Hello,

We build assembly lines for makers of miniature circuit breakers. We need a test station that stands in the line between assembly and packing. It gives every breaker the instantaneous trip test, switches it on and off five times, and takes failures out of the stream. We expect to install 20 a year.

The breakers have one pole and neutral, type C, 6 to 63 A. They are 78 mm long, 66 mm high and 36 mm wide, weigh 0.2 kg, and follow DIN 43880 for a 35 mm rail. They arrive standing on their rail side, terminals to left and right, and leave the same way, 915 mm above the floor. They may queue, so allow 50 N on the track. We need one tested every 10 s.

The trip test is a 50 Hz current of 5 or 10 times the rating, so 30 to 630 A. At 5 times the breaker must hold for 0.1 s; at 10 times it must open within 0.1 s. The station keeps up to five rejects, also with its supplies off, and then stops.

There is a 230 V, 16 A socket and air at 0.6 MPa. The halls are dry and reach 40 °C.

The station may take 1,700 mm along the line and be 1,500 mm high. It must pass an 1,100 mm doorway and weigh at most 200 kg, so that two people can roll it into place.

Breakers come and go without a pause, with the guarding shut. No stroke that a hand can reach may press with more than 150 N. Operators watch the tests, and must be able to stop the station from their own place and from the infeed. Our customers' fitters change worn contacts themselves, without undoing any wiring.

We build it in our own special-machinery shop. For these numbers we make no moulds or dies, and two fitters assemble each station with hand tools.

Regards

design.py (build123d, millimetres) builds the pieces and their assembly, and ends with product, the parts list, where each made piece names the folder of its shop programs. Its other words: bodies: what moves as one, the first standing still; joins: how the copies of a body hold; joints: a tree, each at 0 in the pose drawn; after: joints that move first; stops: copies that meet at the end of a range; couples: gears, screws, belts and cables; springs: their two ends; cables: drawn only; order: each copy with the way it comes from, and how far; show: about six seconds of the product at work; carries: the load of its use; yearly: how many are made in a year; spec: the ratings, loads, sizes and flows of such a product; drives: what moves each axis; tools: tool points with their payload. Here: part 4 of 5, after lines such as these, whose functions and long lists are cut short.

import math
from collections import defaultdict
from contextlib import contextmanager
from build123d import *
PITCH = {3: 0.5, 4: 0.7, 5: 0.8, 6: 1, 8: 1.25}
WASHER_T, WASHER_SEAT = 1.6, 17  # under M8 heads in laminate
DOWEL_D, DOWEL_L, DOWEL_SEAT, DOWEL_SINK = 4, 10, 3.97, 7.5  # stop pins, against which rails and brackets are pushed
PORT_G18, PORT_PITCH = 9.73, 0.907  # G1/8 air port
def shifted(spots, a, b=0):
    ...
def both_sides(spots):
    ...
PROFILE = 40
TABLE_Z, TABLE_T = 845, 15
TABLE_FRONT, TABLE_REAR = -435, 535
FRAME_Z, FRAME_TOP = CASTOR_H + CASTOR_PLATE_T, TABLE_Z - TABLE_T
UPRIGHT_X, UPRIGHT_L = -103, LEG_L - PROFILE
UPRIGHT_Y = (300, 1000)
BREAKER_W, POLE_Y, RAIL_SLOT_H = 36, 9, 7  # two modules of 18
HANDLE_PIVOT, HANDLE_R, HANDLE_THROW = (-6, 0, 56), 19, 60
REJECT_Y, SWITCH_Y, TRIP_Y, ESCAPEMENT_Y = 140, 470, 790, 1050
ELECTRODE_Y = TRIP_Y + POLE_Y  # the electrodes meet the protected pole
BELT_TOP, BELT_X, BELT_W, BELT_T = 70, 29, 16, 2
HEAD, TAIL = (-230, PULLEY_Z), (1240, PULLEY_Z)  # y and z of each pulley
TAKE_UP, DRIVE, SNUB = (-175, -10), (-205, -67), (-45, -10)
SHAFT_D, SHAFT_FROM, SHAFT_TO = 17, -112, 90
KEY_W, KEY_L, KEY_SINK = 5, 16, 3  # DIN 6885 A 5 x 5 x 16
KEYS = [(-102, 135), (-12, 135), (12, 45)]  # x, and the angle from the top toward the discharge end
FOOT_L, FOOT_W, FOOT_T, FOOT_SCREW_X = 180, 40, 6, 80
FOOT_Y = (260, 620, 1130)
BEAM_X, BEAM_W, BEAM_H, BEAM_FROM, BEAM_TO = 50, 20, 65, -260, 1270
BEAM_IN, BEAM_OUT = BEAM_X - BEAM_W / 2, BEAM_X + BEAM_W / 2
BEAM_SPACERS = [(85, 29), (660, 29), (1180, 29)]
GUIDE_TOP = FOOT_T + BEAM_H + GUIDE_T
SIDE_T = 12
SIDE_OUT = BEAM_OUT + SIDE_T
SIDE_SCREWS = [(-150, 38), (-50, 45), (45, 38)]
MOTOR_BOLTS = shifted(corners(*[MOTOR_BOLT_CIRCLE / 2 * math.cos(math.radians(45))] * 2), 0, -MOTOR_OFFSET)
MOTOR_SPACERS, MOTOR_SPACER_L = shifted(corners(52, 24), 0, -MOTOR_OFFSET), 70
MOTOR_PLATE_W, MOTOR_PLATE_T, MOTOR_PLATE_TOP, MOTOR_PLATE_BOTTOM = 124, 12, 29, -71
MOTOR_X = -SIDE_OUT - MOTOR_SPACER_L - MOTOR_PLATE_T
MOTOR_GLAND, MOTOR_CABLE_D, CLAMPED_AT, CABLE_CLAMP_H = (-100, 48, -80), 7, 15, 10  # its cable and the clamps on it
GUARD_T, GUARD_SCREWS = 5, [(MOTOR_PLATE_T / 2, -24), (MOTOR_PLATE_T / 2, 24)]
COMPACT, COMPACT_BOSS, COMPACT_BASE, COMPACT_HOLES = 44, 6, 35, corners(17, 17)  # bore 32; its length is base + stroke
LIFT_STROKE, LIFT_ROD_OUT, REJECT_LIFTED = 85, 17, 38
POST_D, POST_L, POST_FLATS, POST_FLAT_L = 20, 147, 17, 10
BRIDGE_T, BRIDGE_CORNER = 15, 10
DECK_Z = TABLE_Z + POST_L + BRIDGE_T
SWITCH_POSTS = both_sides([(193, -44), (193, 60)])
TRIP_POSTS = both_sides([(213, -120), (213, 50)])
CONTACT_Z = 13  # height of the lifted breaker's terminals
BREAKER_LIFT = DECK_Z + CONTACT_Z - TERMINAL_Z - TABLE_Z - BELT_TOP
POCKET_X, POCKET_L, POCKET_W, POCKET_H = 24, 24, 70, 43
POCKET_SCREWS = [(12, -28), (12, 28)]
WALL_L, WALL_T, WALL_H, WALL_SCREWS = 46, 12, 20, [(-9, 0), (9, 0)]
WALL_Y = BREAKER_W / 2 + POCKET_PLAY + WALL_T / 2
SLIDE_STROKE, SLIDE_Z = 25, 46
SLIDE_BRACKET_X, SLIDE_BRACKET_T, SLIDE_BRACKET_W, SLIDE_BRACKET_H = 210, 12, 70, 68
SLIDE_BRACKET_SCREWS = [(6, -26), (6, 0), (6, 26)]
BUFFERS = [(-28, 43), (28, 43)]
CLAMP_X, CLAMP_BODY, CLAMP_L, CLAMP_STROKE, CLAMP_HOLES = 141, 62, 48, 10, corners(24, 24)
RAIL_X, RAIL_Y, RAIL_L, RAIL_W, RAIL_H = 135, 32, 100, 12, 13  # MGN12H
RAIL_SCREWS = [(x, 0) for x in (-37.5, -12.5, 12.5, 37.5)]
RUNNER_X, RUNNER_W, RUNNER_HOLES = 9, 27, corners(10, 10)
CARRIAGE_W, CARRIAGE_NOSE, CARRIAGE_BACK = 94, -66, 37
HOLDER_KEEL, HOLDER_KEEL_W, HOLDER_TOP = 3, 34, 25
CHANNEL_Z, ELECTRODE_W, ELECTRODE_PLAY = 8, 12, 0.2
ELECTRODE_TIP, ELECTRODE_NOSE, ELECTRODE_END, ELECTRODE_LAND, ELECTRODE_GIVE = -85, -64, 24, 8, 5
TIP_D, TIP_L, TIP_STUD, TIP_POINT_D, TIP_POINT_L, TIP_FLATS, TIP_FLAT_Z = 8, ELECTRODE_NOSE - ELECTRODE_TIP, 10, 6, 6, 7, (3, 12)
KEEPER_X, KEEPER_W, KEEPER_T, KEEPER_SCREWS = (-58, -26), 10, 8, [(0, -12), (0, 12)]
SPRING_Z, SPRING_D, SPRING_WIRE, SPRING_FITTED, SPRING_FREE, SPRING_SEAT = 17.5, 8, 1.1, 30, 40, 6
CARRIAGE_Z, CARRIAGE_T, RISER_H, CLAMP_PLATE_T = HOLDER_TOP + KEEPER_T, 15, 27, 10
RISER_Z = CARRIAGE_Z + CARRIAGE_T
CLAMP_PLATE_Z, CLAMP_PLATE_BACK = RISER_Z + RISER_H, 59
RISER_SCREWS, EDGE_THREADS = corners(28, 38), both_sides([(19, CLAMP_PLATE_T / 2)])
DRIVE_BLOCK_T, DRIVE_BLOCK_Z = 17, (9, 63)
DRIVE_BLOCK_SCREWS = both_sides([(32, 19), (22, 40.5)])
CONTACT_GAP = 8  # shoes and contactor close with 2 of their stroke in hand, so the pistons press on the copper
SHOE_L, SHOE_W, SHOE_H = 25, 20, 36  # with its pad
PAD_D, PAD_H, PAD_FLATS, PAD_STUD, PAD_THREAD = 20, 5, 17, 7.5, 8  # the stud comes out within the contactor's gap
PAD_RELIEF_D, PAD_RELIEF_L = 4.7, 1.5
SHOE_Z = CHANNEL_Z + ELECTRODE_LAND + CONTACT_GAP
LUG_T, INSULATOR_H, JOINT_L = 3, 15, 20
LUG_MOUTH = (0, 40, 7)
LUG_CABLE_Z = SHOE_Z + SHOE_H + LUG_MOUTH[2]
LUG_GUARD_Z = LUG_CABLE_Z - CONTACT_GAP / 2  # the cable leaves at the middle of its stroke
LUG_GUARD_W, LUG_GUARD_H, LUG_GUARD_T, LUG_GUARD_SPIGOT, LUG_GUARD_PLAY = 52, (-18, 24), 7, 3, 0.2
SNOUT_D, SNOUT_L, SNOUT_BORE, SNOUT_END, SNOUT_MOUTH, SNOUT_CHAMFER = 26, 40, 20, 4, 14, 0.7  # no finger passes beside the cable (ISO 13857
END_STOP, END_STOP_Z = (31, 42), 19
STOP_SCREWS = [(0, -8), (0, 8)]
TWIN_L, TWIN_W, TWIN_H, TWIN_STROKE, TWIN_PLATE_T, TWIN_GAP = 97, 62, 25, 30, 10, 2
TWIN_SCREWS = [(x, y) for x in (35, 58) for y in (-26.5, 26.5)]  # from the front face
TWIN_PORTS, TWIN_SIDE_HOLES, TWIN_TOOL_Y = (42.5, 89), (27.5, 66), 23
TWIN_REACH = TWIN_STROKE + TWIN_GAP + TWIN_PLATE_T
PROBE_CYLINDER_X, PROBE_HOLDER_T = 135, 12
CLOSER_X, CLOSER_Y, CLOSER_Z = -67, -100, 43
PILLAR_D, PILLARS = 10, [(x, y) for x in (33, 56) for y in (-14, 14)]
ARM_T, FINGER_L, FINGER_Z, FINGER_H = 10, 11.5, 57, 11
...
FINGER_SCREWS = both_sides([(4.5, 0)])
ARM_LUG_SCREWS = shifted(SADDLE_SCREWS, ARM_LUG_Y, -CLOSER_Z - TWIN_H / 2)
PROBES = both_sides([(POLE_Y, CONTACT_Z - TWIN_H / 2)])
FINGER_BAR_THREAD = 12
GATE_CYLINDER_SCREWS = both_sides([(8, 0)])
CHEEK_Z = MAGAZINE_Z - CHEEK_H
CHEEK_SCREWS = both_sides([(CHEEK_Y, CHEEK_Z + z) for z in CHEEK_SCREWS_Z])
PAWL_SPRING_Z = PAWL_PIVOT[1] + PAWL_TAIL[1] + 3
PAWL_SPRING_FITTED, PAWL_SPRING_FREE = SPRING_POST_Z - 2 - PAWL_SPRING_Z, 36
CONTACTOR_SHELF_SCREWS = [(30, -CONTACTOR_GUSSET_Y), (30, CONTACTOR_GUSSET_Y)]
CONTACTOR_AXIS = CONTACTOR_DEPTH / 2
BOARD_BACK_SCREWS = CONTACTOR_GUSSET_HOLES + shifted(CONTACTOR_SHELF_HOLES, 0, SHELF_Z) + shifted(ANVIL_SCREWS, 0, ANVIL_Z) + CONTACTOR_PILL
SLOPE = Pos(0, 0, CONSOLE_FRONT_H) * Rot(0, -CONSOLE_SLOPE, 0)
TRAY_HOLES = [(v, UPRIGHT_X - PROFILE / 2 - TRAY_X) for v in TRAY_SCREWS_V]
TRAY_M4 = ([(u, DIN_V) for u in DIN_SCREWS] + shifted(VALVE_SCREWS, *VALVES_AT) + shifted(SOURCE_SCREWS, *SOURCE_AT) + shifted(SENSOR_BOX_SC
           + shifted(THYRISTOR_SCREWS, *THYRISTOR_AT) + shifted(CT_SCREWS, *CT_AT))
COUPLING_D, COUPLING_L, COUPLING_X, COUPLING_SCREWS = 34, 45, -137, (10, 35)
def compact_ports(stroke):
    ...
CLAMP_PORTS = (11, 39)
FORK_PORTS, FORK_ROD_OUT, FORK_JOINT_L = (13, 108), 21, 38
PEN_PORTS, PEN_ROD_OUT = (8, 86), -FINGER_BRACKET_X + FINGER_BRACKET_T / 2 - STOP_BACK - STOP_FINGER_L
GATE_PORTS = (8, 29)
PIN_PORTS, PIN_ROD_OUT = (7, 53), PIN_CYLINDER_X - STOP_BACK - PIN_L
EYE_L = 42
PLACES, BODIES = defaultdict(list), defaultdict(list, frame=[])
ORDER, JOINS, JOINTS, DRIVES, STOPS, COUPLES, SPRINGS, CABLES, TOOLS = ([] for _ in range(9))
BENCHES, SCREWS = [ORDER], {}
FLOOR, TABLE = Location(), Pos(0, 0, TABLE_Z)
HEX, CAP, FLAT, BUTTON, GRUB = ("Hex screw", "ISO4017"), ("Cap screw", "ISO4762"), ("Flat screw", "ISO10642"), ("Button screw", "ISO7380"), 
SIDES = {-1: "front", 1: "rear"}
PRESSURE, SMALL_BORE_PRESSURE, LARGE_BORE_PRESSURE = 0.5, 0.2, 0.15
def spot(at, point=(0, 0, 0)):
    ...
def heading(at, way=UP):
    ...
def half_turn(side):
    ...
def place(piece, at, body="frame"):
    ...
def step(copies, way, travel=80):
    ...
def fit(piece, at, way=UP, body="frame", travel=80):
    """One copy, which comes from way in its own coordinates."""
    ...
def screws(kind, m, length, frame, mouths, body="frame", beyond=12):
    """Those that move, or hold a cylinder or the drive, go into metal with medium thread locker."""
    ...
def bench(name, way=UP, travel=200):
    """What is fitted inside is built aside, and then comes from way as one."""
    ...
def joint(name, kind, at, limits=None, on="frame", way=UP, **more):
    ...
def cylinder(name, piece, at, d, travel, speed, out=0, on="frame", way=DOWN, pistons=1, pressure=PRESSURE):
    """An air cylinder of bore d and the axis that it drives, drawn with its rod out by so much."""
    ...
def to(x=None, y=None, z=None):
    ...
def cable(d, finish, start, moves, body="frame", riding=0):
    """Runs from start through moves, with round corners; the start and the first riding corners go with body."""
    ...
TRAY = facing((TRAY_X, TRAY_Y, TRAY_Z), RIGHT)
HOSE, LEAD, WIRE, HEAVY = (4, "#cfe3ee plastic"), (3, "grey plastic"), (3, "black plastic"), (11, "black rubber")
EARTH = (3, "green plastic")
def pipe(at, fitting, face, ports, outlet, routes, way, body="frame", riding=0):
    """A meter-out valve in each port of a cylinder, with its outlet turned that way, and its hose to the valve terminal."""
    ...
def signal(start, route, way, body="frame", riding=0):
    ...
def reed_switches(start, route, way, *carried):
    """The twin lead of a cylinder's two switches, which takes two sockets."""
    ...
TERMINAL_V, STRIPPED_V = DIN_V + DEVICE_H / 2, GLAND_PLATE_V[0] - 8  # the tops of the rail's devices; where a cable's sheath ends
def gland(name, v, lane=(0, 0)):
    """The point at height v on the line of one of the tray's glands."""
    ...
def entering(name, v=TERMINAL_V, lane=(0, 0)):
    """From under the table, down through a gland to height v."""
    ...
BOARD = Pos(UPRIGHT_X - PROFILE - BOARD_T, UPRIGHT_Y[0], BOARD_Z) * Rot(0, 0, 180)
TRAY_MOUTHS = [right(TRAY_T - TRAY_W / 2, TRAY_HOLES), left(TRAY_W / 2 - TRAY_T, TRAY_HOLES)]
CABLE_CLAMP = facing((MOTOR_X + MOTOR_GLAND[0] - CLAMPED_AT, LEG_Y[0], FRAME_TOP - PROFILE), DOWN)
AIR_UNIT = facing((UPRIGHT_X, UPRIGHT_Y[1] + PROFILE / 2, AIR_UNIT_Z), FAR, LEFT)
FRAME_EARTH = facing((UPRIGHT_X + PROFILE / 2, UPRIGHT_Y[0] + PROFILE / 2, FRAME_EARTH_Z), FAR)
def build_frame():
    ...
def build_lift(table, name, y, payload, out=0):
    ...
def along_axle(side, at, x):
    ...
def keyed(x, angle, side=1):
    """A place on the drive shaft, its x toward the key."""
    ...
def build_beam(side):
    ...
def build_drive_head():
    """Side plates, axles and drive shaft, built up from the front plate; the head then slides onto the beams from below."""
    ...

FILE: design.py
def build_conveyor():
    with bench("conveyor", UP, 300):
        build_beam(-1)
        for at in BEAM_SPACERS:
            fit("Beam spacer", along_axle(1, at, -BEAM_IN))
        build_beam(1)
        for side in SIDES:
            screws(CAP, 6, 30, TABLE, outer(side, BEAM_OUT, BEAM_SPACERS))
        for y in FOOT_Y:
            fit("Foot", TABLE * Pos(0, y), DOWN)
        screws(FLAT, 6, 20, TABLE, bottom(0, both_sides([(BEAM_X, y) for y in FOOT_Y])))
        build_drive_head()
        for side in SIDES:
            screws(FLAT, 6, 25, TABLE, outer(side, SIDE_OUT, SIDE_SCREWS))
            screws(FLAT, 8, 25, TABLE, outer(side, SIDE_OUT, [HEAD]))
            BENCHES[-1].append({"put": [place("Belt", TABLE * Pos(side * BELT_X, 0))], "in_place": "threaded"})  # then welded endless
    screws(FLAT, 6, 20, TABLE, top(FOOT_T, FOOT_SCREWS))
    coupling, motor = keyed(COUPLING_X, KEYS[0][1]), TABLE * Pos(MOTOR_X, *DRIVE)
    fit("Coupling", coupling, DOWN, "conveyor")
    with bench("motor", LEFT, 60):
        fit("Motor plate", motor)
        parts = step([place("Gear motor", motor), place("Gear motor shaft", motor * Rot(KEYS[0][1], 0, 0), "conveyor")], LEFT)
        screws(FLAT, 6, 25, motor, right(MOTOR_PLATE_T, MOTOR_BOLTS))
    screws(FLAT, 6, 25, motor, left(0, MOTOR_SPACERS))
    for z, key_top in zip(COUPLING_SCREWS, (9.5, SHAFT_D / 2 - KEY_SINK + KEY_W)):
        screws(GRUB, 6, 6, coupling, right(key_top + 6, [(0, z)]), "conveyor")
    fit("Coupling guard", motor * Pos(0, 0, MOTOR_PLATE_TOP))
    screws(FLAT, 4, 12, motor, top(MOTOR_PLATE_TOP + GUARD_T, GUARD_SCREWS))
    joint("conveyor", "hinge", TABLE * Pos(0, *DRIVE), way=RIGHT)
    DRIVES.append({"joint": "conveyor", "by": parts, "rated": 5.2, "peak": 8, "speed": 324})  # 40 W at 1350 rpm through 25:1: 170 mm/s
    fit("Cable clamp", CABLE_CLAMP)
    screws(BUTTON, 8, 20, CABLE_CLAMP, top(CABLE_CLAMP_H))
    cable(MOTOR_CABLE_D, "black plastic", spot(motor, MOTOR_GLAND),
          [to(y=-100), to(z=FRAME_TOP - PROFILE - MOTOR_CABLE_D / 2), to(y=90), to(y=150, z=FRAME_TOP - 30)] + entering("motor", STRIPPED_V))


def build_pocket(centre):
    for side in SIDES:
        pocket = centre * half_turn(side) * Pos(POCKET_X, 0)
        fit("Pocket block", pocket)
        screws(CAP, 5, 55, pocket, top(POCKET_H, POCKET_SCREWS))
        fit("Pocket wall", centre * Pos(0, side * WALL_Y))
        screws(CAP, 4, 25, centre * Pos(0, side * WALL_Y), top(WALL_H - 4.5, WALL_SCREWS))


@contextmanager
def on_posts(piece, deck, posts, dowels):
    """A bridge is built up on the bench, and then set on its posts."""
    for x, y in posts:
        fit("Post", deck * Pos(x, y, -BRIDGE_T - POST_L))
    screws(FLAT, 8, 30, deck, bottom(FRAME_TOP - DECK_Z, posts))
    with bench(piece.lower(), UP, 120):
        plate = fit(piece, deck)
        JOINS.extend([fit("Dowel", deck * at, travel=20), plate, "press"] for at in top(-DOWEL_SINK, dowels))
        yield
    screws(FLAT, 8, 30, deck, top(0, posts))


def ball_rail(at, runner, body):
    """The rail is pushed against its two dowels while it is screwed down."""
    fit("Ball rail", at)
    screws(CAP, 3, 10, at, top(3.5, RAIL_SCREWS))
    fit("Runner", runner, RIGHT, body)


def stop_screw(piece, at, z, tip, length):
    """A post with a locked screw, whose tip lies at tip along the post's x."""
    with bench(f"{piece.lower()} {len(PLACES[piece]) + 1}", UP, 60):
        fit(piece, at)
        fit("Lock nut", at * left(-5, [(0, z)])[0], travel=10)
        screw, = screws(BUTTON, 6, length, at, left(tip - length, [(0, z)]))
    screws(CAP, 4, 25, at, bottom(-BRIDGE_T, STOP_SCREWS))
    return screw


def twin(name, base):
    """A twin-rod cylinder that lies on base, its body toward +x; it is drawn with its rods out."""
    across = FAR if heading(base, FAR)[1] > 0 else NEAR
    barrel = base * facing((0, 0, TWIN_H / 2), LEFT, across)
    cylinder(name, "Twin-rod", barrel, 20, TWIN_STROKE, 150, TWIN_STROKE, way=heading(barrel.inverse(), UP), pistons=2, pressure=SMALL_BORE_PRESSURE)
    return barrel, base * Pos(-TWIN_REACH, 0, TWIN_H / 2)


def build_switch_station():
    deck = Pos(0, SWITCH_Y, DECK_Z)
    under = deck * Pos(0, FINGER_STOP_Y, -BRIDGE_T)
    with on_posts("Switch bridge", deck, SWITCH_POSTS, SWITCH_DOWELS):
        with bench("stop finger", DOWN, 60):
            fit("Finger bracket", under * Pos(FINGER_BRACKET_X, 0))
            barrel = under * facing((FINGER_BRACKET_X - FINGER_BRACKET_T / 2, 0, FINGER_AXIS_Z), RIGHT)
            cylinder("stop finger", "Finger", barrel, 16, FINGER_STROKE, 100)
            pipe(barrel, "Small throttle", 9, PEN_PORTS, LEFT, [[to(x=-125), to(y=SWITCH_Y + 25)], []], "switch front")
            fit("Stop finger", under * Pos(-STOP_BACK - STOP_FINGER_L, 0), RIGHT, "stop finger")
            fit("Finger bar", under * facing((-STOP_BACK - STOP_FINGER_L, 0, FINGER_BAR_Z), RIGHT), DOWN, "stop finger", 140)
        screws(FLAT, 4, 25, deck, top(0, shifted(HANGER_SCREWS, FINGER_BRACKET_X, FINGER_STOP_Y)))
        build_pocket(deck)
        eye = deck * Pos(*HANDLE_EYE, -BRIDGE_T)
        part_sensor(eye, BRIDGE_T, "Handle sensor")
        signal(spot(eye, (0, 0, EYE_L)), [to(z=DECK_Z + 42), to(y=SWITCH_Y + 70)], "switch rear")
        for side, word in SIDES.items():
            name, base = f"{word} probes", deck * half_turn(side) * Pos(PROBE_CYLINDER_X, 0)
            with bench(name, (side, 0, 0), 120):
                barrel, tool = twin(name, base)
                pipe(barrel, "Small throttle", TWIN_W / 2, TWIN_PORTS, LEFT if side > 0 else RIGHT,
                     [[to(x=side * 148), to(y=SWITCH_Y + 82)], [to(x=side * 194), to(y=SWITCH_Y + 82)]], f"switch {word}")
                reed_switches(spot(barrel, (TWIN_W / 2, 0, -12)), [to(y=SWITCH_Y + 88)], f"switch {word}")
                fit("Probe holder", tool, LEFT, name)
                screws(CAP, 4, 16, tool, left(4.5 - PROBE_HOLDER_T, TWIN_TOOL_SCREWS), name)
                for at in left(-PROBE_HOLDER_T, PROBES):
                    step([place("Probe socket", tool * at, name), place("Spring probe", tool * at, name)], heading(tool * at))
                    x, y, z = spot(tool * at, (0, 0, 3))
                    signal((x, y, z + 3.5), [to(z=z + 26), to(x=side * 140), to(y=SWITCH_Y + 92)], f"switch {word}", name, 1)
            screws(CAP, 4, 30, base, top(TWIN_H - 4.5, TWIN_SCREWS))
        stop = stop_screw("Fork stop", deck * Pos(*FORK_STOP), FORK_Z, FORK_PLATE_X - FORK_STROKE - FORK_STOP[0], 45)
        bracket, plate = deck * Pos(FORK_BRACKET_X, 0), deck * Pos(FORK_PLATE_X, 0)
        with bench("fork unit", UP, 120):
            fit("Fork bracket", bracket)
            fit("Fork gusset", bracket * Pos(FORK_BRACKET_T, GUSSET_Y), RIGHT)
            screws(FLAT, 5, 16, bracket, left(0, [(GUSSET_Y, z) for z in GUSSET_SCREWS]))
            guide = bracket * Pos(0, *FORK_GUIDE)
            housing = fit("Fork guide", guide, LEFT)
            screws(CAP, 4, 16, guide, right(FORK_BRACKET_T, FORK_GUIDE_SCREWS))
            for at in left(0, FORK_RODS):
                JOINS.append([fit("Ball bush", guide * at), housing, "glue"])  # retaining compound: a press fit would pinch the balls
            barrel = bracket * facing((FORK_BRACKET_T, 0, FORK_Z), LEFT, NEAR)
            cylinder("fork", "Fork", barrel, 25, FORK_STROKE, 150, pressure=SMALL_BORE_PRESSURE)
            pipe(barrel, "Throttle", 13, FORK_PORTS, DOWN, [[to(z=DECK_Z + 40), to(y=SWITCH_Y + 15)], [to(z=DECK_Z + 45)]], "switch rear")
            reed_switches(spot(barrel, (18, -4, -83)), [to(z=DECK_Z + 52), to(y=SWITCH_Y + 95)], "switch rear")
            fit("Fork joint", barrel * Pos(0, 0, FORK_ROD_OUT), body="fork")
            with bench("fork", LEFT, 100):
                STOPS.append({"joint": "fork", "at": FORK_STROKE, "between": [fit("Fork plate", plate, body="fork"), stop]})
                for at in right(FORK_PLATE_T, shifted(FORK_RODS, *FORK_GUIDE)):
                    fit("Fork rod", plate * at, body="fork")
                screws(CAP, 4, 12, plate, left(4.5, shifted(FORK_RODS, *FORK_GUIDE)), "fork")
                fit("Fork", deck * Pos(0, 0, FINGER_Z), DOWN, "fork")
                screws(FLAT, 4, 12, deck, bottom(FINGER_Z + FORK_H - 5, FORK_SCREWS), "fork")
            fit("Large nut", plate * left(0, [(0, FORK_Z)])[0], body="fork")
        screws(CAP, 4, 25, bracket, bottom(-BRIDGE_T, FORK_BRACKET_SCREWS))
        screws(CAP, 5, 25, deck, bottom(-BRIDGE_T, GUSSET_FEET))


def build_slide(deck, side):
    word, frame = SIDES[side], deck * half_turn(side)
    name, clamp, way = f"{word} slide", f"{word} clamp", f"trip {word}"
    carriage, upright = frame * Pos(CLAMP_X, 0), deck * Pos(side * CLAMP_X, 0)
    for y in (-RAIL_Y, RAIL_Y):
        ball_rail(frame * Pos(RAIL_X, y), carriage * Pos(RUNNER_X, y), name)
    holder = fit("Electrode holder", carriage, body=name)
    screws(CAP, 3, 12, carriage, top(HOLDER_TOP - 3, RUNNER_SCREWS), name)
    with bench(f"{word} electrode", UP, 80):
        electrode = fit("Electrode", carriage * Pos(0, 0, CHANNEL_Z), body=f"{word} electrode")
        fit("Electrode tip", carriage * facing((ELECTRODE_NOSE, 0, CONTACT_Z), LEFT, UP), body=f"{word} electrode", travel=15)
    seat = carriage * facing((ELECTRODE_END - SPRING_SEAT, 0, SPRING_Z), RIGHT)
    SPRINGS.append({"copy": fit("Electrode spring", seat, body=name), "from": [name, spot(seat, (0, 0, SPRING_FITTED))], "to": [f"{word} electrode", spot(seat)]})
    back = carriage * Pos(CARRIAGE_BACK, 0)
    with bench(f"{word} drive block", (side, 0, 0), 40):
        fit("Drive block", back, body=name)
        fit("Slide joint", back * facing((DRIVE_BLOCK_T, 0, SLIDE_Z), RIGHT), body=name)
        fit("Washer", back * facing((8.5 + WASHER_T, 0, SLIDE_Z), LEFT), body=name)
        screws(CAP, 8, 20, back, left(8.5, [(0, SLIDE_Z)]), name)
    keepers = [fit("Keeper", carriage * Pos(x, 0, HOLDER_TOP), body=name) for x in KEEPER_X]
    fit("Carriage plate", carriage * Pos(0, 0, CARRIAGE_Z), body=name)
    screws(CAP, 5, 30, carriage, top(RISER_Z - 5.5, CARRIAGE_SCREWS), name)
    screws(CAP, 4, 25, back, right(DRIVE_BLOCK_T - 4.5, DRIVE_BLOCK_SCREWS), name)
    fit("Riser", upright * Pos(0, 0, RISER_Z), body=name)
    with bench(clamp, UP, 80):
        fit("Clamp plate", carriage * Pos(0, 0, CLAMP_PLATE_Z), body=name)
        barrel = upright * facing((0, 0, CLAMP_PLATE_Z + CLAMP_PLATE_T), DOWN, NEAR)
        cylinder(clamp, "Clamp", barrel, 50, CONTACT_GAP, 100, on=name)
        screws(CAP, 6, 50, barrel, bottom(7.5 - CLAMP_L, CLAMP_HOLES), name)
        lug = upright * Pos(0, 0, SHOE_Z + SHOE_H)
        fit("Stud insulator", lug * Pos(0, 0, LUG_T), DOWN, clamp)
        fit("Cable lug", lug, DOWN, clamp)
        fit("Shoe", upright * Pos(0, 0, SHOE_Z), DOWN, clamp)
        pad = fit("Contact pad", upright * facing((0, 0, SHOE_Z + PAD_H), DOWN), body=clamp)
        STOPS.append({"joint": clamp, "at": CONTACT_GAP, "between": [pad, electrode]})
    screws(CAP, 5, 45, carriage, top(CLAMP_PLATE_Z + CLAMP_PLATE_T - 5.5, RISER_SCREWS), name)
    guard = upright * facing((0, CARRIAGE_W / 2, LUG_GUARD_Z), FAR, LEFT)  # slid on from the cable's free end
    fit("Lug guard", guard, body=name)
    screws(CAP, 3, 12, guard, top(LUG_GUARD_T, LUG_GUARD_SCREWS), name)
    drop_y = ELECTRODE_Y + 64
    behind = [to(y=drop_y), to(z=DECK_Z + 16)]
    pipe(barrel, "Throttle", CLAMP_BODY / 2, CLAMP_PORTS, (side, 0, 0),
         [[to(x=side * 182)] + behind, [to(x=side * 176), to(y=ELECTRODE_Y - 15), to(y=ELECTRODE_Y + 15, z=DECK_Z + 92)] + behind], way, name, 2)
    past_guard = [to(y=ELECTRODE_Y + 44), to(x=side * 168, y=drop_y)]
    reed_switches(spot(barrel, (0.5 - CLAMP_BODY / 2, 12, -12)), past_guard + behind[1:], way, name, 2)
    bracket = frame * Pos(SLIDE_BRACKET_X, 0)
    with bench(f"{word} slide bracket", (side, 0, 0), 40):
        fit("Slide bracket", bracket)
        for at in left(0, BUFFERS):
            fit("Buffer", bracket * at)
    screws(CAP, 6, 30, bracket, bottom(-BRIDGE_T, SLIDE_BRACKET_SCREWS))
    barrel = bracket * facing((SLIDE_BRACKET_T, 0, SLIDE_Z), LEFT, UP)
    cylinder(name, "Slide", barrel, 32, SLIDE_STROKE, 100, pressure=LARGE_BORE_PRESSURE)
    screws(CAP, 5, 65, barrel, bottom(5.5 - COMPACT_BASE - SLIDE_STROKE, COMPACT_HOLES))
    inside = [to(x=side * 216), to(y=ELECTRODE_Y + 70, z=DECK_Z + 50)]
    pipe(barrel, "Throttle", COMPACT / 2 + COMPACT_BOSS, compact_ports(SLIDE_STROKE), FAR, [[to(y=ELECTRODE_Y + 31)] + inside] * 2, way)
    reed_switches((side * 234, ELECTRODE_Y + 21.5, DECK_Z + SLIDE_Z + 8), [to(y=ELECTRODE_Y + 60)], way)
    joint(f"{word} electrode", "slide", seat, [0, ELECTRODE_GIVE], name)
    STOPS.extend({"joint": f"{word} electrode", "at": at, "between": [electrode, keeper]} for at, keeper in zip((0, ELECTRODE_GIVE), keepers))
    return holder


def build_trip_station():
    deck = Pos(0, ELECTRODE_Y, DECK_Z)
    under = deck * Pos(0, GATE_Y, -BRIDGE_T)
    with on_posts("Trip bridge", deck, TRIP_POSTS, TRIP_DOWELS):
        fit("Gate pad", under * Pos(GATE_PAD_X, 0), DOWN)
        screws(FLAT, 4, 16, under * Pos(GATE_PAD_X, 0), bottom(GATE_TOP - 2, HANGER_SCREWS))
        with bench("gate", DOWN, 60):
            fit("Gate bracket", under * Pos(GATE_BRACKET_X, 0))
            barrel = under * facing((GATE_CYLINDER_X, 0, GATE_AXIS_Z), LEFT)
            cylinder("gate", "Gate", barrel, 10, GATE_STROKE, 100, way=UP)
            screws(FLAT, 3, 25, under, right(GATE_BRACKET_X + 4, shifted(GATE_CYLINDER_SCREWS, 0, GATE_AXIS_Z)))
            pipe(barrel, "Small throttle", 12, GATE_PORTS, DOWN, [[to(z=TABLE_Z + 96), to(x=TRACK_WAY_X, z=TABLE_Z + 65)]] * 2, "trip eye")
            fit("Small nut", under * facing((GATE_DOG[1], 0, GATE_AXIS_Z), RIGHT), DOWN, "gate")
            fit("Gate bar", under, LEFT, "gate", 120)
        screws(FLAT, 4, 25, deck, top(0, shifted(HANGER_SCREWS, GATE_BRACKET_X, GATE_Y)))
        tip = CLAMP_X + CARRIAGE_NOSE - SLIDE_STROKE - END_STOP[0]
        stops = [stop_screw("End stop", deck * Pos(side * END_STOP[0], END_STOP[1]) * half_turn(side), END_STOP_Z, tip, 30) for side in SIDES]
        build_pocket(deck * Pos(0, -POLE_Y))
        for side, stop in zip(SIDES, stops):
            STOPS.append({"joint": f"{SIDES[side]} slide", "at": SLIDE_STROKE, "between": [build_slide(deck, side), stop]})
        base = deck * Pos(CLOSER_X, CLOSER_Y, CLOSER_Z) * half_turn(-1)
        runner = deck * Pos(CLOSER_RUNNER_X, CLOSER_RAIL[1])
        ball_rail(deck * Pos(*CLOSER_RAIL), runner, "closer")
        fit("Closer saddle", runner, body="closer")
        screws(CAP, 3, 10, runner, top(RAIL_H + SADDLE_T, RUNNER_HOLES), "closer")
        for x, y in PILLAR_FEET:
            fit("Closer pillar", deck * Pos(x, y))
        screws(CAP, 4, 25, deck, bottom(-BRIDGE_T, PILLAR_FEET))
        fit("Closer shelf", base)
        screws(FLAT, 4, 12, base, top(0, PILLARS))
        with bench("closer", UP, 80):
            barrel, tool = twin("closer", base)
            tool = tool * half_turn(-1)
            pipe(barrel, "Small throttle", TWIN_W / 2, TWIN_PORTS, DOWN, [[to(z=DECK_Z + 12)], [to(z=DECK_Z + 18)]], "switch front")
            reed_switches(spot(barrel, (0, 0, -TWIN_L)), [to(x=-180), to(z=DECK_Z + 15)], "switch front")
            fit("Closer arm", tool, RIGHT, "closer")
            screws(CAP, 4, 12, tool, right(ARM_T - 4.5, TWIN_TOOL_SCREWS), "closer")
            fit("Closer finger", tool * Pos(ARM_T, FINGER_Y, FINGER_RISE), RIGHT, "closer")
            screws(CAP, 3, 16, tool, left(0, shifted(FINGER_SCREWS, FINGER_Y, FINGER_RISE)), "closer")
        screws(CAP, 4, 25, base, top(TWIN_H - 4.5, TWIN_SCREWS))
        screws(CAP, 4, 16, tool, right(ARM_T - 4.5, ARM_LUG_SCREWS), "closer")  # tightened last, once the cylinder has run to and fro


def stop_pin(name, y, across, way):
    """Double-acting, so it stays where it is when the air is dumped; its valve rests at "out"."""
    barrel = TABLE * facing((PIN_CYLINDER_X, y, PIN_Z), LEFT, across)
    cylinder(name, "Pin", barrel, 16, PIN_STROKE, 100)
    pipe(barrel, "Small throttle", 12, PIN_PORTS, DOWN, [[to(z=TABLE_Z + 60)], [to(z=TABLE_Z + 45)]], way)
    fit("Stop pin", barrel * Pos(0, 0, PIN_ROD_OUT), body=name, travel=15)


def build_escapement():
    stand = TABLE * Pos(BEAM_OUT, ESCAPEMENT_Y)
    fit("Escapement stand", stand, RIGHT)
    screws(FLAT, 6, 30, stand, right(PIN_CYLINDER_X - BEAM_OUT, STAND_SCREWS))
    stop_pin("escapement stop", ESCAPEMENT_Y + ESCAPEMENT_PINS[0], NEAR, "infeed")
    stop_pin("escapement hold", ESCAPEMENT_Y + ESCAPEMENT_PINS[1], FAR, "escapement")
    backing = TABLE * Pos(-BEAM_OUT, ESCAPEMENT_Y)
    with bench("backing", LEFT, 60):
        fit("Backing stand", backing)
        fit("Backing pad", backing, RIGHT)
        screws(FLAT, 4, 20, backing, left(-SIDE_T, BACKING_SCREWS))
    screws(FLAT, 6, 25, backing, left(-SIDE_T, STAND_SCREWS))


def part_sensor(eye, depth, piece="Part sensor"):
    """It is screwed in to this depth, and locked by its nut."""
    with bench(f"sensor {len(PLACES['Sensor nut']) + 1}", heading(eye), 30):
        fit(piece, eye)
        fit("Sensor nut", eye * Pos(0, 0, depth), DOWN)


def build_magazine():
    centre = TABLE * Pos(0, REJECT_Y)
    for side, word in SIDES.items():
        frame, name = centre * half_turn(side), f"{word} pawl"
        pivot = frame * Pos(PAWL_PIVOT[0], 0, PAWL_PIVOT[1])
        with bench(f"{word} magazine stand", (side, 0, 0), 60):
            stand = fit(f"{word.capitalize()} magazine stand", frame * Pos(BEAM_OUT, 0))
            pawl = place("Pawl", pivot, name)
            BENCHES[-1].append({"put": [pawl], "from": [side, 0, 0], "travel": 50})
            JOINS.append([fit("Pawl pin", pivot * facing((0, PAWL_PIN_L - MAGAZINE_W / 2, 0), NEAR)), stand, "press"])  # flush with the stand
            fit("Spring anchor", frame * facing((SIDE_OUT, 0, SPRING_POST_Z), RIGHT))
            spring = pivot * Pos(PAWL_TAIL[0], 0, PAWL_SPRING_Z - PAWL_PIVOT[1])
            SPRINGS.append({"copy": fit("Pawl spring", spring, RIGHT), "from": ["frame", spot(spring, (0, 0, PAWL_SPRING_FITTED))], "to": [name, spot(spring)]})
            for end, face in ((-1, near), (1, far)):
                cheek = frame * Pos(CHEEK_X, end * CHEEK_Y, CHEEK_Z)
                fit("Cheek", cheek, LEFT)
                fit("Liner", frame * Pos(CHEEK_X, end * LINER_Y, CHEEK_Z), LEFT)
                screws(BUTTON, 4, 18, cheek, face(end * CHEEK_T / 2, LINER_SCREWS))
            fit("End guide", frame, LEFT)
            screws(FLAT, 4, 20, frame, right(SIDE_OUT, CHEEK_SCREWS + END_GUIDE_SCREWS))
        screws(FLAT, 6, 25, frame, right(SIDE_OUT, STAND_SCREWS))
        joint(name, "hinge", pivot, [0, PAWL_SWING], way=FAR)
        STOPS.append({"joint": name, "at": 0, "between": [pawl, stand]})
    fit("Cylinder washer", centre * facing((SIDE_OUT, PIN_Y, PIN_Z), RIGHT))
    stop_pin("reject stop", REJECT_Y + PIN_Y, FAR, "exit rear")
    eye = centre * facing((-BEAM_OUT - 1, 0, EYE_Z), LEFT)
    part_sensor(eye, SIDE_T - 1)
    signal(spot(eye, (0, 0, EYE_L)), [to(x=-122), to(y=REJECT_Y + 22), to(x=-TRACK_WAY_X)], "exit front")
    base = centre * Pos(0, 0, MAGAZINE_Z)
    with bench("magazine", UP, 60):
        fit("Magazine base", base)
        rods = [base * at for at in top(MAGAZINE_BASE[2], MAGAZINE_RODS)]
        for k, rod in enumerate(rods):
            fit("Sensor rod" if k == 1 else "Magazine rod", rod)
        screws(FLAT, 5, 25, base, bottom(0, MAGAZINE_RODS))
        cap = base * Pos(0, 0, MAGAZINE_BASE[2] + MAGAZINE_ROD_L)
    screws(CAP, 4, 20, base, top(MAGAZINE_BASE[2] - 4.5, MAGAZINE_BASE_SCREWS))
    fit("Magazine cap", cap)
    screws(FLAT, 5, 20, cap, top(MAGAZINE_CAP[2], MAGAZINE_RODS))
    eye = rods[1] * facing((0, -ROD_FLAT, FULL_EYE_Z), FAR)
    part_sensor(eye, 2 * ROD_FLAT)
    x, y, z = spot(eye, (0, 0, EYE_L))
    signal((x, y, z), [to(y=y + 14), to(z=z - 26), to(y=REJECT_Y + 46, z=z - 60), to(z=TABLE_Z + MAGAZINE_Z + 8)], "exit front")


def build_sensors():
    for y, way in zip(EYES_Y, ("switch eye", "trip eye", "escapement")):
        mount = TABLE * Pos(EYE_X, y, GUIDE_TOP)
        fit("Sensor block", mount)
        screws(FLAT, 3, 25, mount, top(12, EYE_SCREWS))
        eye = TABLE * facing((44, y, EYE_Z), RIGHT)
        part_sensor(eye, EYE_X + 5 - 44)
        signal(spot(eye, (0, 0, EYE_L)), [], way)
    for side, word in SIDES.items():
        post = TABLE * Pos(side * SENSOR_POST[0], SENSOR_POST[1])
        fit("Sensor post", post)
        screws(CAP, 6, 25, post, bottom(-TABLE_T), beyond=100)
        sensor = post * Pos(0, 9.5, SENSOR_HOLES_Z[0]) * half_turn(side)
        fit("Light barrier", sensor)
        screws(CAP, 3, 16, post, near(-4, [(0, z) for z in SENSOR_HOLES_Z]))
        signal(spot(sensor, (18, 0, 8)), [to(x=side * 125), to(y=SENSOR_POST[1] + 31, z=TABLE_Z + 78), to(x=side * TRACK_WAY_X)], f"exit {word}")

def build_contactor():
    fit("Contactor board", BOARD, RIGHT)
    for at in right(-10 - WASHER_T, BOARD_SCREWS):
        fit("Washer", BOARD * at)
    shelf, stack = BOARD * Pos(0, 0, SHELF_Z), BOARD * Pos(CONTACT_X, 0)
    fit("Contactor shelf", shelf, RIGHT)
    for _, y in CONTACTOR_SHELF_SCREWS:
        fit("Contactor gusset", shelf * Pos(0, y), RIGHT)
    screws(FLAT, 5, 20, shelf, top(CONTACTOR_SHELF_T, CONTACTOR_SHELF_SCREWS))
    barrel = shelf * facing((CONTACTOR_AXIS, 0, CONTACTOR_SHELF_T + COMPACT_BASE + CONTACTOR_STROKE), UP, NEAR)
    cylinder("contactor", "Contactor", barrel, 32, CONTACT_GAP, 100, way=UP)
    screws(CAP, 5, 50, barrel, top(-5.5, COMPACT_HOLES))
    _, way_y, way_z = spot(TRAY, (*TRAY_WAYS["hoses"], 0))
    lanes_up = [gland("contactor", 0, lane) for lane in TRIPLE_LANES]
    clear_of_shelf = to(x=-220)
    through = lambda k: [to(y=way_y + 5 * (k - 1), z=way_z + 5 * (k - 1)), to(x=lanes_up[k][0]), to(y=lanes_up[k][1])]
    pipe(barrel, "Throttle", COMPACT / 2 + COMPACT_BOSS, compact_ports(CONTACTOR_STROKE), LEFT, [[clear_of_shelf] + through(k) for k in (1, 0)], None)
    reed_switches(spot(barrel, (8, COMPACT / 2 + 4, -4)), [clear_of_shelf, to(y=UPRIGHT_Y[0] + 45)] + through(2), None)
    with bench("moving contact", UP, 20):
        fit("Contact insulator", stack * Pos(0, 0, CONTACT_INSULATOR_Z), body="contactor")
        fit("Moving contact", stack * Pos(0, 0, MOVING_CONTACT_Z) * half_turn(-1), body="contactor")
        moving = fit("Contact pad", stack * facing((PAD_X, 0, MOVING_CONTACT_Z + MOVING_CONTACT_H), UP), body="contactor")
        screws(CAP, 5, 20, stack, bottom(CONTACT_INSULATOR_Z + 10, CONTACT_SCREWS), "contactor")
        fit("Cable lug", MOVING_LUG, body="contactor")
        screws(CAP, 8, 16, MOVING_LUG, top(LUG_T), "contactor")
    with bench("fixed contact", LEFT, 60):
        fit("Contact anvil", BOARD * Pos(0, 0, ANVIL_Z))
        fit("Fixed contact", stack * Pos(0, 0, FIXED_CONTACT_Z) * half_turn(-1), DOWN)
        fixed = fit("Contact pad", stack * facing((PAD_X, 0, FIXED_CONTACT_Z), DOWN))
        screws(CAP, 5, 35, stack, top(ANVIL_Z + ANVIL_H - 5.5, shifted(CONTACT_SCREWS, -8)))
        fit("Cable lug", FIXED_LUG)
        screws(CAP, 8, 16, FIXED_LUG, top(LUG_T))
    for at in right(0, CONTACTOR_PILLARS):
        fit("Contactor pillar", BOARD * at)
    screws(CAP, 5, 20, BOARD, left(-10, BOARD_BACK_SCREWS))
    STOPS.append({"joint": "contactor", "at": CONTACT_GAP, "between": [moving, fixed]})


MOVING_LUG = BOARD * facing((CONTACT_X, -CONTACT_LUG_Y, MOVING_CONTACT_Z), DOWN, RIGHT)
FIXED_LUG = BOARD * facing((CONTACT_X, -CONTACT_LUG_Y, ANVIL_Z), UP, LEFT)


def build_controls():
    for piece, at, m, length in (("Large earth tag", FRAME_EARTH, 8, 12), ("Earth tag", bottom(FRAME_TOP, [TABLE_EARTH])[0], 4, 8)):
        fit(piece, at)
        screws(BUTTON, m, length, at, top(1), beyond=100)
    with bench("contactor", LEFT, 80):
        build_contactor()
    screws(CAP, 8, 20, BOARD, right(-10, BOARD_SCREWS))
    with bench("control tray", RIGHT, 150):  # it goes in bare, so that a driver reaches its screws
        tray = fit("Control tray", TRAY)
        for piece, holes in (("Clinch nut", TRAY_M4), ("Small clinch nut", shifted(TIMER_HOLES, *TIMER_AT))):
            JOINS.extend([fit(piece, TRAY * at, travel=10), tray, "press"] for at in bottom(-TRAY_T, holes))
        JOINS.extend([fit("Tray grommet", TRAY * at), tray, "snap"] for at in bottom(-TRAY_T, TRAY_WAYS.values()))
    screws(BUTTON, 8, 12, TRAY, TRAY_MOUTHS[0])
    for v, out in TRAY_HOLES:
        fit("Shim", TRAY * facing((TRAY_W / 2, v, out), RIGHT, UP), LEFT, travel=40)
    screws(BUTTON, 8, 12, TRAY, TRAY_MOUTHS[1])
    for at in top(0, COVER_PILLARS):
        fit("Cover pillar", TRAY * at)
    with bench("gland plate", RIGHT, 100):
        fit("Gland plate", TRAY)
        for piece, glands in ENTRIES.items():
            for at in far(GLAND_PLATE_V[1], glands.values()):
                fit(piece, TRAY * at, travel=20)
    screws(BUTTON, 4, 10, TRAY, bottom(-TRAY_T, COVER_SCREWS))
    rail = fit("DIN rail", TRAY * Pos(0, DIN_V))
    screws(BUTTON, 4, 5, TRAY, top(1, [(u, DIN_V) for u in DIN_SCREWS]))
    for device, (u, _, _) in RAIL_DEVICES.items():
        JOINS.append([fit(device, TRAY * Pos(u, DIN_V)), rail, "snap"])
    for piece, at, holes in (("Valve terminal", VALVES_AT, VALVE_SCREWS), ("Sensor box", SENSOR_BOX_AT, SENSOR_BOX_SCREWS), ("Sine source", SOURCE_AT, SOURCE_SCREWS),
                             ("Thyristor", THYRISTOR_AT, THYRISTOR_SCREWS), ("Current transformer", CT_AT, CT_SCREWS)):
        fit(piece, TRAY * Pos(*at))
        screws(BUTTON, 4, 8, TRAY * Pos(*at), top(4, holes))
    screws(BUTTON, 4, 12, TRAY, bottom(-TRAY_T, [EARTH_AT]))  # the earth stud
    for piece, z in (("Small nut", 0), ("Earth tag", 3.2), ("Earth tag", 4.2), ("Earth tag", 5.2), ("Small nut", 6.2)):
        fit(piece, TRAY * Pos(*EARTH_AT, z))
    transformer, timer = TRAY * Pos(*TRANSFORMER_AT), TRAY * Pos(*TIMER_AT)
    fit("Transformer", transformer)
    screws(CAP, 6, 12, transformer, top(4, TRANSFORMER_SCREWS))
    for at in bottom(-TRAY_T, TRANSFORMER_SCREWS):
        fit("Nut", transformer * at)
    for at in top(0, TIMER_HOLES):
        fit("Standoff", timer * at)
    fit("Timing board", timer * Pos(0, 0, TIMER_STANDOFF))
    screws(CAP, 3, 6, timer, top(TIMER_STANDOFF + TIMER_T, TIMER_HOLES))
    fit("Air unit", AIR_UNIT)
    screws(BUTTON, 8, 16, AIR_UNIT, top(AIR_UNIT_T, AIR_UNIT_SCREWS))


def terminal(device, u, end=-1):
    """A clamp under (-1) or over (1) a device on the rail."""
    return RAIL_DEVICES[device][0] + u, DIN_V + end * DEVICE_H / 2


def on_source(u):
    return SOURCE_AT[0] + u, SOURCE_AT[1] + SOURCE_SIZE[1] / 2


def on_thyristor(u):
    return THYRISTOR_AT[0] + u, THYRISTOR_AT[1] + THYRISTOR_SIZE[1] / 2, THYRISTOR_SIZE[2] - 8


def on_timer(name, u=0):
    return TIMER_AT[0] + TIMER_TERMINALS[name][0] + u, TIMER_AT[1] + TIMER_TERMINALS[name][1], TIMER_STANDOFF + 5


def on_transformer(u, out):
    return TRANSFORMER_AT[0] + u, TRANSFORMER_AT[1] + math.sqrt(TRANSFORMER_R ** 2 - u ** 2), out


def link(start, end, kind=WIRE, side=-1):
    """A wire between two clamps on the tray; it runs along under or over the rail, in a lane of its own."""
    lane = len(CABLES)
    v = DIN_V + side * (DEVICE_H / 2 + 12 + 4 * (lane % 5))
    start, end = [(*at, 10 + 4 * (lane % 8))[:3] for at in (start, end)]
    cable(*kind, spot(TRAY, start), [spot(TRAY, at) for at in ((start[0], v, start[2]), (end[0], v, end[2]), end)])


def wire_mains():
    u, out = ENTRY["main switch"]
    for k, pole in enumerate((-4, 4)):  # live and neutral
        for side, device in ((-1, "Mains inlet"), (1, "Main breaker")):  # out to the main switch, and back
            link((u + 2 * side, STRIPPED_V, out + pole / 2), (*terminal(device, pole - 4 * side, 1), out + pole), side=1)
        link(terminal("Main breaker", pole), terminal("Power supply", pole - 24))
        link(terminal("Main breaker", pole), terminal("Motor breaker", pole - 9))
        link(terminal("Motor breaker", pole + 9), terminal("Motor contactor", pole - 13))
        link((ENTRY["motor"][0] + pole / 2, STRIPPED_V, ENTRY["motor"][1]), terminal("Motor contactor", pole - 13, 1), side=1)
        link(terminal("Main breaker", pole), terminal("Test contactor", pole - 13))
        link(terminal("Test contactor", pole + 3), on_source(pole + 80))
        link(on_source(pole - 100), terminal("Source breaker", pole - 9))
        link(terminal("Source breaker", pole + 9), (on_thyristor(0), on_transformer(68, 40))[k])
    u, v, out = on_thyristor(0)
    cable(*WIRE, spot(TRAY, (u, v - THYRISTOR_SIZE[1], out)), [spot(TRAY, on_transformer(u - TRANSFORMER_AT[0], out))])


def wire_earth():
    link(terminal("Mains inlet", -20), terminal("Earth terminal", -13), EARTH)
    link((ENTRY["motor"][0], STRIPPED_V, ENTRY["motor"][1] - 2), terminal("Earth terminal", 4, 1), EARTH, 1)  # the motor's earth core
    link(terminal("Earth terminal", -4), on_source(-10), EARTH)
    link(terminal("Earth terminal", 4), on_transformer(-10, 44), EARTH)  # its screen, and one end of the secondary
    link(terminal("Earth terminal", 13), terminal("Power supply", 30), EARTH)  # 0 V
    (u, v), out = EARTH_AT, ENTRY["earth"][1]
    clamp = terminal("Earth terminal", -4, 1)
    on_tray = lambda *points: [spot(TRAY, at) for at in points]
    cable(*EARTH, spot(TRAY, (*clamp, out)), on_tray((clamp[0], clamp[1] + 32, out), (u, clamp[1] + 32, out), (u, v - 40, out), (u, v - 18, 3.7), (u, v - 5, 3.7)))
    x, y, z = spot(FRAME_EARTH, (0, 0, 2))
    cable(*EARTH, spot(TRAY, (u - 5, v, 4.7)), on_tray((u - 50, v, 4.7)) + [to(z=z - 30), to(x=x), to(z=z), (x, y, z)])
    x, y = TABLE_EARTH
    cable(*EARTH, spot(TRAY, (u, v + 5, 5.7)), [to(z=FRAME_TOP - 45), (x, y + 5, FRAME_TOP - 15), to(z=FRAME_TOP - 1)])


def wire_signals():
    for pole in (-4, 4):  # plus and minus
        link(terminal("Power supply", pole + 12), terminal("PLC", pole - 62))
        link(terminal("Power supply", pole + 12), terminal("Safety relay", pole))
    for u, output, contactor in ((-9, -50, "Motor contactor"), (9, -44, "Test contactor")):
        link(terminal("PLC", output), terminal("Safety relay", u), LEAD)  # the PLC's output passes a safety contact
        link(terminal("Safety relay", u), terminal(contactor, 14), LEAD)  # to the coil,
        link(terminal(contactor, 20), terminal("Power supply", 22), LEAD)  # and returns to 0 V
        link(terminal(contactor, 14, 1), terminal("Safety relay", -3, 1), LEAD, 1)  # the mirror contact, in the reset loop
    link(terminal("Safety relay", 0), terminal("PLC", -36), LEAD)  # the relay's state
    link(terminal("PLC", 62), terminal("Input module", 0), LEAD)  # bus and supply
    link(terminal("PLC", 10), on_source(100), LEAD)  # RS-485: the current's setting
    link(terminal("Power supply", 4), on_timer("supply"), LEAD)
    link(terminal("PLC", -28), on_timer("signals"), LEAD)
    link(terminal("PLC", -18), on_timer("bus"), LEAD)
    link(on_timer("gate"), on_thyristor(-12), LEAD)
    # The current transformer's loop passes the timing board and the source's feedback input
    ct, feedback, thin = (CT_AT[0], CT_AT[1] + 30, 20), SOURCE_AT[0] + SOURCE_SIZE[0] / 2, (2, "black plastic")
    (u0, v, out), (u1, _, _) = on_timer("current", -2.5), on_timer("current", 2.5)
    for points in ([(ct[0] + 5, *ct[1:]), (ct[0] + 5, v - 36, 20), (u1, v - 16, 24), (u1, v, out)],
                   [(u0, v, out), (u0, v - 14, 20), (feedback, v - 14, 20)],
                   [(feedback, v - 26, 20), (ct[0] - 5, v - 26, 20), (ct[0] - 5, *ct[1:])]):
        cable(*thin, spot(TRAY, points[0]), [spot(TRAY, at) for at in points[1:]])
    u, v = terminal("PLC", -64, 1)
    cable(6, "grey plastic", spot(TRAY, (u, v, ENTRY["valves"][1])), [to(z=TRAY_Z + v + 22), gland("valves", v + 22), gland("valves", VALVES_AT[1] - 40)])
    for name in ("inputs", "more inputs"):
        cable(6, "grey plastic", gland(name, TERMINAL_V), [gland(name, SENSOR_BOX_AT[1] - 25)])
    # Tube and leads of the air unit pass the far upright under the table
    past = lambda z, x: [to(z=FRAME_TOP - z), to(x=UPRIGHT_X + PROFILE + x)]
    x, y, z = spot(TRAY, (VALVES_AT[0] + 109, VALVES_AT[1] + 40, 18))
    cable(8, HOSE[1], spot(AIR_UNIT, (0, 18, 47)), past(34, 12) + [to(y=y), to(x=x), to(z=z)])
    cable(*LEAD, spot(AIR_UNIT, (-32, 18, 48)), past(20, 20) + entering("dump valve"))
    signal(spot(AIR_UNIT, (32, 18, 48)), past(22, 5), None)  # the pressure switch


def wire_test_loop():
    """Transformer, current transformer, contactor, front shoe, breaker, rear shoe, transformer."""
    window = spot(TRAY, (*TRAY_WAYS["moving contact"], 0))[1]
    cable(*HEAVY, spot(MOVING_LUG, LUG_MOUTH), [to(y=window), to(x=TRAY_X + 38), spot(TRAY, (TRANSFORMER_AT[0] - TRANSFORMER_R, CT_AT[1], 38))], "contactor")
    for (side, word), (x, y) in zip(SIDES.items(), GLANDS):
        down = [to(y=y), to(x=x), to(z=FRAME_TOP - 34)]
        if side < 0:
            down += entering("front shoe", TRAY_WAYS["fixed contact"][1]) + [to(y=window), to(x=spot(FIXED_LUG)[0]), spot(FIXED_LUG, LUG_MOUTH)]
        else:
            u, v, z = gland("rear shoe", -100)
            down += [to(x=u, y=v), to(z=z), spot(TRAY, on_transformer(85, 50))]
        cable(*HEAVY, (side * CLAMP_X, ELECTRODE_Y + CARRIAGE_W / 2 + SNOUT_L, DECK_Z + LUG_GUARD_Z), down, f"{word} slide", 2)
        lug = [side * CLAMP_X, ELECTRODE_Y + LUG_MOUTH[1], DECK_Z + LUG_CABLE_Z]
        CABLES[-1]["through"].insert(0, [f"{word} clamp", lug, list(FAR)])  # fine-stranded: it flexes between the lug and the guard's mouth


def wire_controls():
    wire_mains()
    wire_earth()
    wire_signals()
    wire_test_loop()
    fit("Control cover", TRAY * Rot(0, 0, 90), travel=100)
    screws(BUTTON, 4, 10, TRAY, top(COVER_H, COVER_SCREWS))
    fit("Contactor cover", BOARD, RIGHT, travel=100)
    screws(BUTTON, 5, 12, BOARD, right(CONTACTOR_COVER[0][1], CONTACTOR_PILLARS))


def switch_box(box, head, at):
    step([place(box, TABLE * Pos(*at)), place(head, TABLE * Pos(*at))], UP)
    screws(CAP, 4, 12, TABLE * Pos(*at), top(4, BOX_SCREWS))


def build_console():
    console = TABLE * Pos(TABLE_FRONT, CONSOLE_Y)
    with bench("console base", UP, 60):
        base = fit("Console base", console)
        for at in right(2 * SHEET, LID_SCREWS) + left(CONSOLE_D - 2 * SHEET, LID_SCREWS):
            JOINS.append([fit("Clinch nut", console * at, travel=10), base, "press"])
    screws(BUTTON, 5, 12, console, top(SHEET, CONSOLE_SCREWS))
    slope = console * SLOPE
    with bench("console lid", UP, 170):
        fit("Console lid", console)
        fit("Touch panel", slope * Pos(*SCREEN_AT))
        for at in bottom(-SHEET, shifted(SCREEN_STUDS, *SCREEN_AT)):
            fit("Small nut", slope * at, travel=40)
        for name, at in zip(("Start", "Stop", "Reset"), BUTTONS):
            fit(f"{name} button", slope * Pos(*at))
            fit("Button nut", slope * bottom(-SHEET, [at])[0])
    screws(BUTTON, 4, 6, console, left(0, LID_SCREWS))
    screws(BUTTON, 4, 6, console, right(CONSOLE_D, LID_SCREWS))
    x, y, _ = WAYS["console"]
    cable(6, "grey plastic", spot(slope, (195, CONSOLE_WAY[1], -30)), [(x + 3, y, TABLE_Z + 30), to(z=FRAME_TOP - 25)] + entering("panel"))
    u, v = terminal("Safety relay", 0, 1)
    to_relay = [spot(TRAY, (u, v + 36, 32)), spot(TRAY, (u, v, 32))]
    for k, (at, lane) in enumerate(zip(BUTTONS, TRIPLE_LANES)):  # Start and Stop go to the PLC, Reset to the safety relay
        ending = entering("buttons", v + 36, lane) + to_relay if at == BUTTONS[-1] else entering("buttons", v, lane)
        cable(*LEAD, spot(slope, (*at, -32)), [spot(slope, (*at, -46)), to(x=x - 40), to(y=y + 4 * (k - 1)), to(x=x - 4), to(z=FRAME_TOP - 16 - 4 * k)] + ending)
    switch_box("Main switch", "Main switch knob", MAIN_SWITCH_AT)
    cable(11, "black plastic", (*MAIN_SWITCH_AT, TABLE_Z), [to(z=FRAME_TOP - 62)] + entering("main switch", STRIPPED_V))
    for name, at in EMERGENCY_AT.items():
        switch_box("Emergency box", "Emergency button", at)
        x, y, _ = WAYS[name]
        start = (x, at[1] + BOX / 2) if x == at[0] else (at[0] + BOX / 2, y + 3)
        cable(5, "grey plastic", (*start, TABLE_Z + 25), [to(x=x, y=y + 3), to(z=FRAME_TOP - 25), to(x=x + 40)] + entering(name))
    switch = TABLE * Pos(*HOOD_SWITCH_AT)
    fit("Hood switch", switch)
    screws(CAP, 4, 20, switch, top(11, HOOD_SWITCH_SCREWS))
    x, y, _ = WAYS["far stop"]
    cable(*LEAD, spot(switch, (x - HOOD_SWITCH_AT[0], 9, 8)), [to(y=y - 4), to(z=FRAME_TOP - 18), to(y=UPRIGHT_Y[1] - 60)] + entering("hood"))


def build_hood():
    at = TABLE * Pos(0, ELECTRODE_Y)
    for side in SIDES:
        filler = at * half_turn(side) * Pos(HOOD_X, 0)
        fit("Hood filler", filler, RIGHT)
        screws(BUTTON, 5, 16, filler, top(HOOD_T, FILLER_SCREWS))
    with bench("hood", UP, 320):
        hood = fit("Hood", at)
        for piece, y, way in (("Near hood end", HOOD_FROM + HOOD_T, UP), ("Far hood end", HOOD_TO, DOWN)):
            JOINS.append([fit(piece, TABLE * facing((0, y, 0), NEAR), way), hood, "glue"])  # acrylic cement
        magnet = TABLE * facing((HOOD_SWITCH_AT[0], HOOD_TO, HOOD_MAGNET_Z), FAR)  # 3 above the hood switch, which makes at 8
        fit("Hood magnet", magnet)
        screws(CAP, 4, 20, magnet, top(11, HOOD_SWITCH_SCREWS))
        for mouth in bottom(-HOOD_T, HOOD_SWITCH_SCREWS):
            fit("Small nut", magnet * mouth)
    screws(BUTTON, 5, 16, TABLE, top(HOOD_T, HOOD_SCREWS))


def load_breakers():
    for name, y in (("switched breaker", SWITCH_Y), ("tripped breaker", TRIP_Y), ("waiting breaker", ESCAPEMENT_Y)):
        at = TABLE * Pos(0, y, BELT_TOP)
        pivot, waits = at * Pos(*HANDLE_PIVOT), y == ESCAPEMENT_Y
        handle = name if waits else name + " handle"
        case, lever = step([place("Breaker", at, name), place("Breaker handle", pivot * Rot(0, HANDLE_THROW / 2, 0), handle)], FAR, BEAM_TO - y + BREAKER_W)
        if waits:
            joint(name, "slide", at, [0, ESCAPEMENT_Y - TRIP_Y - 2 * BREAKER_W], way=NEAR, lifts_off=True)
            continue
        joint(name, "slide", at, [0, BREAKER_LIFT], loose=True)
        joint(handle, "hinge", pivot, [-HANDLE_THROW, 0], name, FAR, holds_by=[lever, case])


def build_station():
    table = build_frame()
    build_controls()
    build_lift(table, "reject lift", REJECT_Y, 1.2, REJECT_LIFTED)
    build_lift(table, "switch lift", SWITCH_Y, 0.25)
    build_lift(table, "trip lift", TRIP_Y, 0.25)
    build_conveyor()
    build_escapement()
    build_magazine()
    build_sensors()
    build_switch_station()
    build_trip_station()
    wire_controls()
    build_console()
    build_hood()
    load_breakers()


# ================================================================ the pieces
ALUMINIUM, EXTRUSION, MILD, FREE_CUTTING, SHAFT_STEEL = "aluminium 6061-T6", "aluminium 6063-T6", "mild steel S235", "free-cutting steel 11SMnPb30", "hardened shaft steel"
ACETAL, LAMINATE, SHEET_STEEL = "acetal (POM)", "phenolic laminate", "steel DC01"
SILVER, CREAM, GREEN, CYAN, LAVENDER, YELLOW = (f"{colour} anodised aluminium" for colour in ("#f4f4f4", "#ffffc0", "#b8fcb0", "#70f4f4", "#ccccff", "#fcf840"))
MADE = {
    (EXTRUSION, SILVER): ["Leg", "Cross rail", "Long rail", "Sill", "Upright"],
    (ALUMINIUM, SILVER): ["Table", "Foot", "Front beam", "Rear beam", "Front side plate", "Rear side plate", "Idler pulley", "Drive pulley", "Motor plate", "Coupling guard",
                          "Beam spacer", "Slide bracket", "Clamp plate", "End stop", "Closer pillar", "Fork bracket", "Fork gusset", "Fork guide", "Fork plate", "Fork stop",
                          "Finger bracket", "Cheek", "Magazine cap", "Contactor shelf", "Contactor gusset", "Contact anvil", "Carriage plate", "Cover pillar",
                          "Closer saddle", "Gland plate", "Contactor pillar"],
    (ALUMINIUM, CREAM): ["Switch bridge", "Trip bridge", "Closer arm"],
    (ALUMINIUM, GREEN): ["Motor spacer", "Snub pulley", "Escapement stand", "Backing stand", "Front magazine stand", "Rear magazine stand", "Magazine rod", "Sensor rod"],
    (ALUMINIUM, CYAN): ["Post", "Tie spacer"],
    (ALUMINIUM, "#c8ffff anodised aluminium"): ["Sensor post"],
    (ALUMINIUM, LAVENDER): ["Magazine base"],
    (ALUMINIUM, YELLOW): ["Lift plate", "Gate bracket"],
    (ALUMINIUM, "black anodised aluminium"): ["Sensor block"],
    (MILD, "zinc steel"): ["Castor plate", "Take-up block", "Closer shelf", "Pawl"],
    (FREE_CUTTING, "zinc steel"): ["Pulley stud", "Idler axle", "Stud sleeve", "Axle sleeve"],
    ("steel C45", "bright steel"): ["Drive shaft"],
    (SHAFT_STEEL, "ground steel"): ["Lift rod", "Fork rod"],
    ("brass C360", "brass"): ["Finger bar", "Gate bar"],
    ("copper", "copper"): ["Electrode", "Shoe", "Moving contact", "Fixed contact"],
    ("copper", "silver"): ["Electrode tip", "Contact pad"],
    ("spring steel", "spring steel"): ["Electrode spring", "Pawl spring"],
    (ACETAL, "white plastic"): ["Wear strip", "Front guide strip", "Rear guide strip", "Pocket block", "Pocket wall", "Riser", "Lug guard", "Closer finger", "Fork", "Liner", "End guide"],
    (ACETAL, "#686860 plastic"): ["Nest", "Stop finger", "Backing pad"],
    (ACETAL, "#fcf840 plastic"): ["Stop pin", "Gate pad"],
    (LAMINATE, "#ffffb8 plastic"): ["Electrode holder", "Probe holder", "Contactor board"],
    (LAMINATE, "white plastic"): ["Drive block"],
    (LAMINATE, "#c0ffff plastic"): ["Keeper", "Contact insulator"],
    ("acrylic", "clear"): ["Hood", "Near hood end", "Far hood end", "Hood filler"],
    ("PC V0", "clear"): ["Control cover", "Contactor cover"],
    (SHEET_STEEL, "white paint"): ["Console base", "Console lid"],
    ("galvanised steel DX51D", "zinc steel"): ["Control tray"],
    ("FR4", "green"): ["Timing board"],
}
PIECES = {name: {"folder": name.lower().replace(" ", "_").replace("-", "_"), "material": material, "finish": finish} for (material, finish), names in MADE.items() for name in names}
PIECES["Snub pulley"]["folder"] = "idler_pulley"


def threads(d, mouths, depth, pitch=None):
    """Tapped holes that go in from these mouths."""
    return [{"male": False, "d": d, "pitch": pitch or PITCH.get(d, PORT_PITCH), "from": spot(at), "to": spot(at, (0, 0, -depth))} for at in mouths]


def stud(d, start, end, pitch=None):
    return [{"male": True, "d": d, "pitch": pitch or PITCH.get(d, PORT_PITCH), "from": [0, 0, start], "to": [0, 0, end]}]


def ports(d, face, places, depth):
    return threads(d, right(face, [(0, -z) for z in places]), depth)


def buy(sold_as, *parts):
    """Each part: its name, material, finish, grams and threads."""
    for name, material, finish, grams, *tapping in parts:
        PIECES[name] = {"bought": sold_as, "material": material, "finish": finish, "grams": grams, **({"threads": sum(tapping, [])} if tapping else {})}


def compact_threads(stroke):
    return ports(PORT_G18, COMPACT / 2 + COMPACT_BOSS, compact_ports(stroke), 7.5)


PIECES["Finger bar"]["threads"] = stud(5, RELIEF_L, FINGER_BAR_THREAD)
PIECES["Electrode tip"]["threads"] = stud(5, -RELIEF_L, -TIP_STUD)
PIECES["Contact pad"]["threads"] = stud(6, -PAD_RELIEF_L, -PAD_STUD)
PIECES["Shoe"]["threads"] = threads(8, top(SHOE_H), 12) + threads(6, bottom(PAD_H), PAD_THREAD)
PIECES["Moving contact"]["threads"] = (threads(5, bottom(0, CONTACT_SCREWS), 12) + threads(8, bottom(0, [(0, CONTACT_LUG_Y)]), 15)
                                       + threads(6, top(MOVING_CONTACT_H, [(-PAD_X, 0)]), PAD_THREAD))
PIECES["Fixed contact"]["threads"] = (threads(5, top(FIXED_CONTACT_H, shifted(CONTACT_SCREWS, 8)), FIXED_CONTACT_H)
                                      + threads(8, top(FIXED_CONTACT_H, [(0, CONTACT_LUG_Y)]), FIXED_CONTACT_H) + threads(6, bottom(0, [(-PAD_X, 0)]), PAD_THREAD))
PIECES["Electrode"]["threads"] = threads(5, left(ELECTRODE_NOSE, [(0, CONTACT_Z - CHANNEL_Z)]), TIP_STUD + 1.5)
PIECES["Stop finger"]["threads"] = threads(5, left(0, [(0, FINGER_AXIS_Z), (0, FINGER_BAR_Z)]), 14)
PIECES.update({name: {"bought": size} for name, size in {
    "Lock nut": "ISO4035 M6", "Nut": "ISO4032 M6", "Large nut": "ISO4032 M8", "Small nut": "ISO4032 M4", "Sensor nut": "ISO4035 M5", "Washer": "ISO7089 M8",
    "Clinch nut": "CLINCH M4", "Small clinch nut": "CLINCH M3", "Cylinder washer": "ISO7089 M16",
    "Pawl pin": "ISO2338 6x60", "Dowel": "ISO2338 4x10", "Bearing inner ring": "BEARING 6202", "Bearing outer ring": "BEARING 6202"}.items()})
BLUE, LILAC, BLACK, GREY = "#18b8f8 paint", "#c4c4ff paint", "black plastic", "light grey plastic"
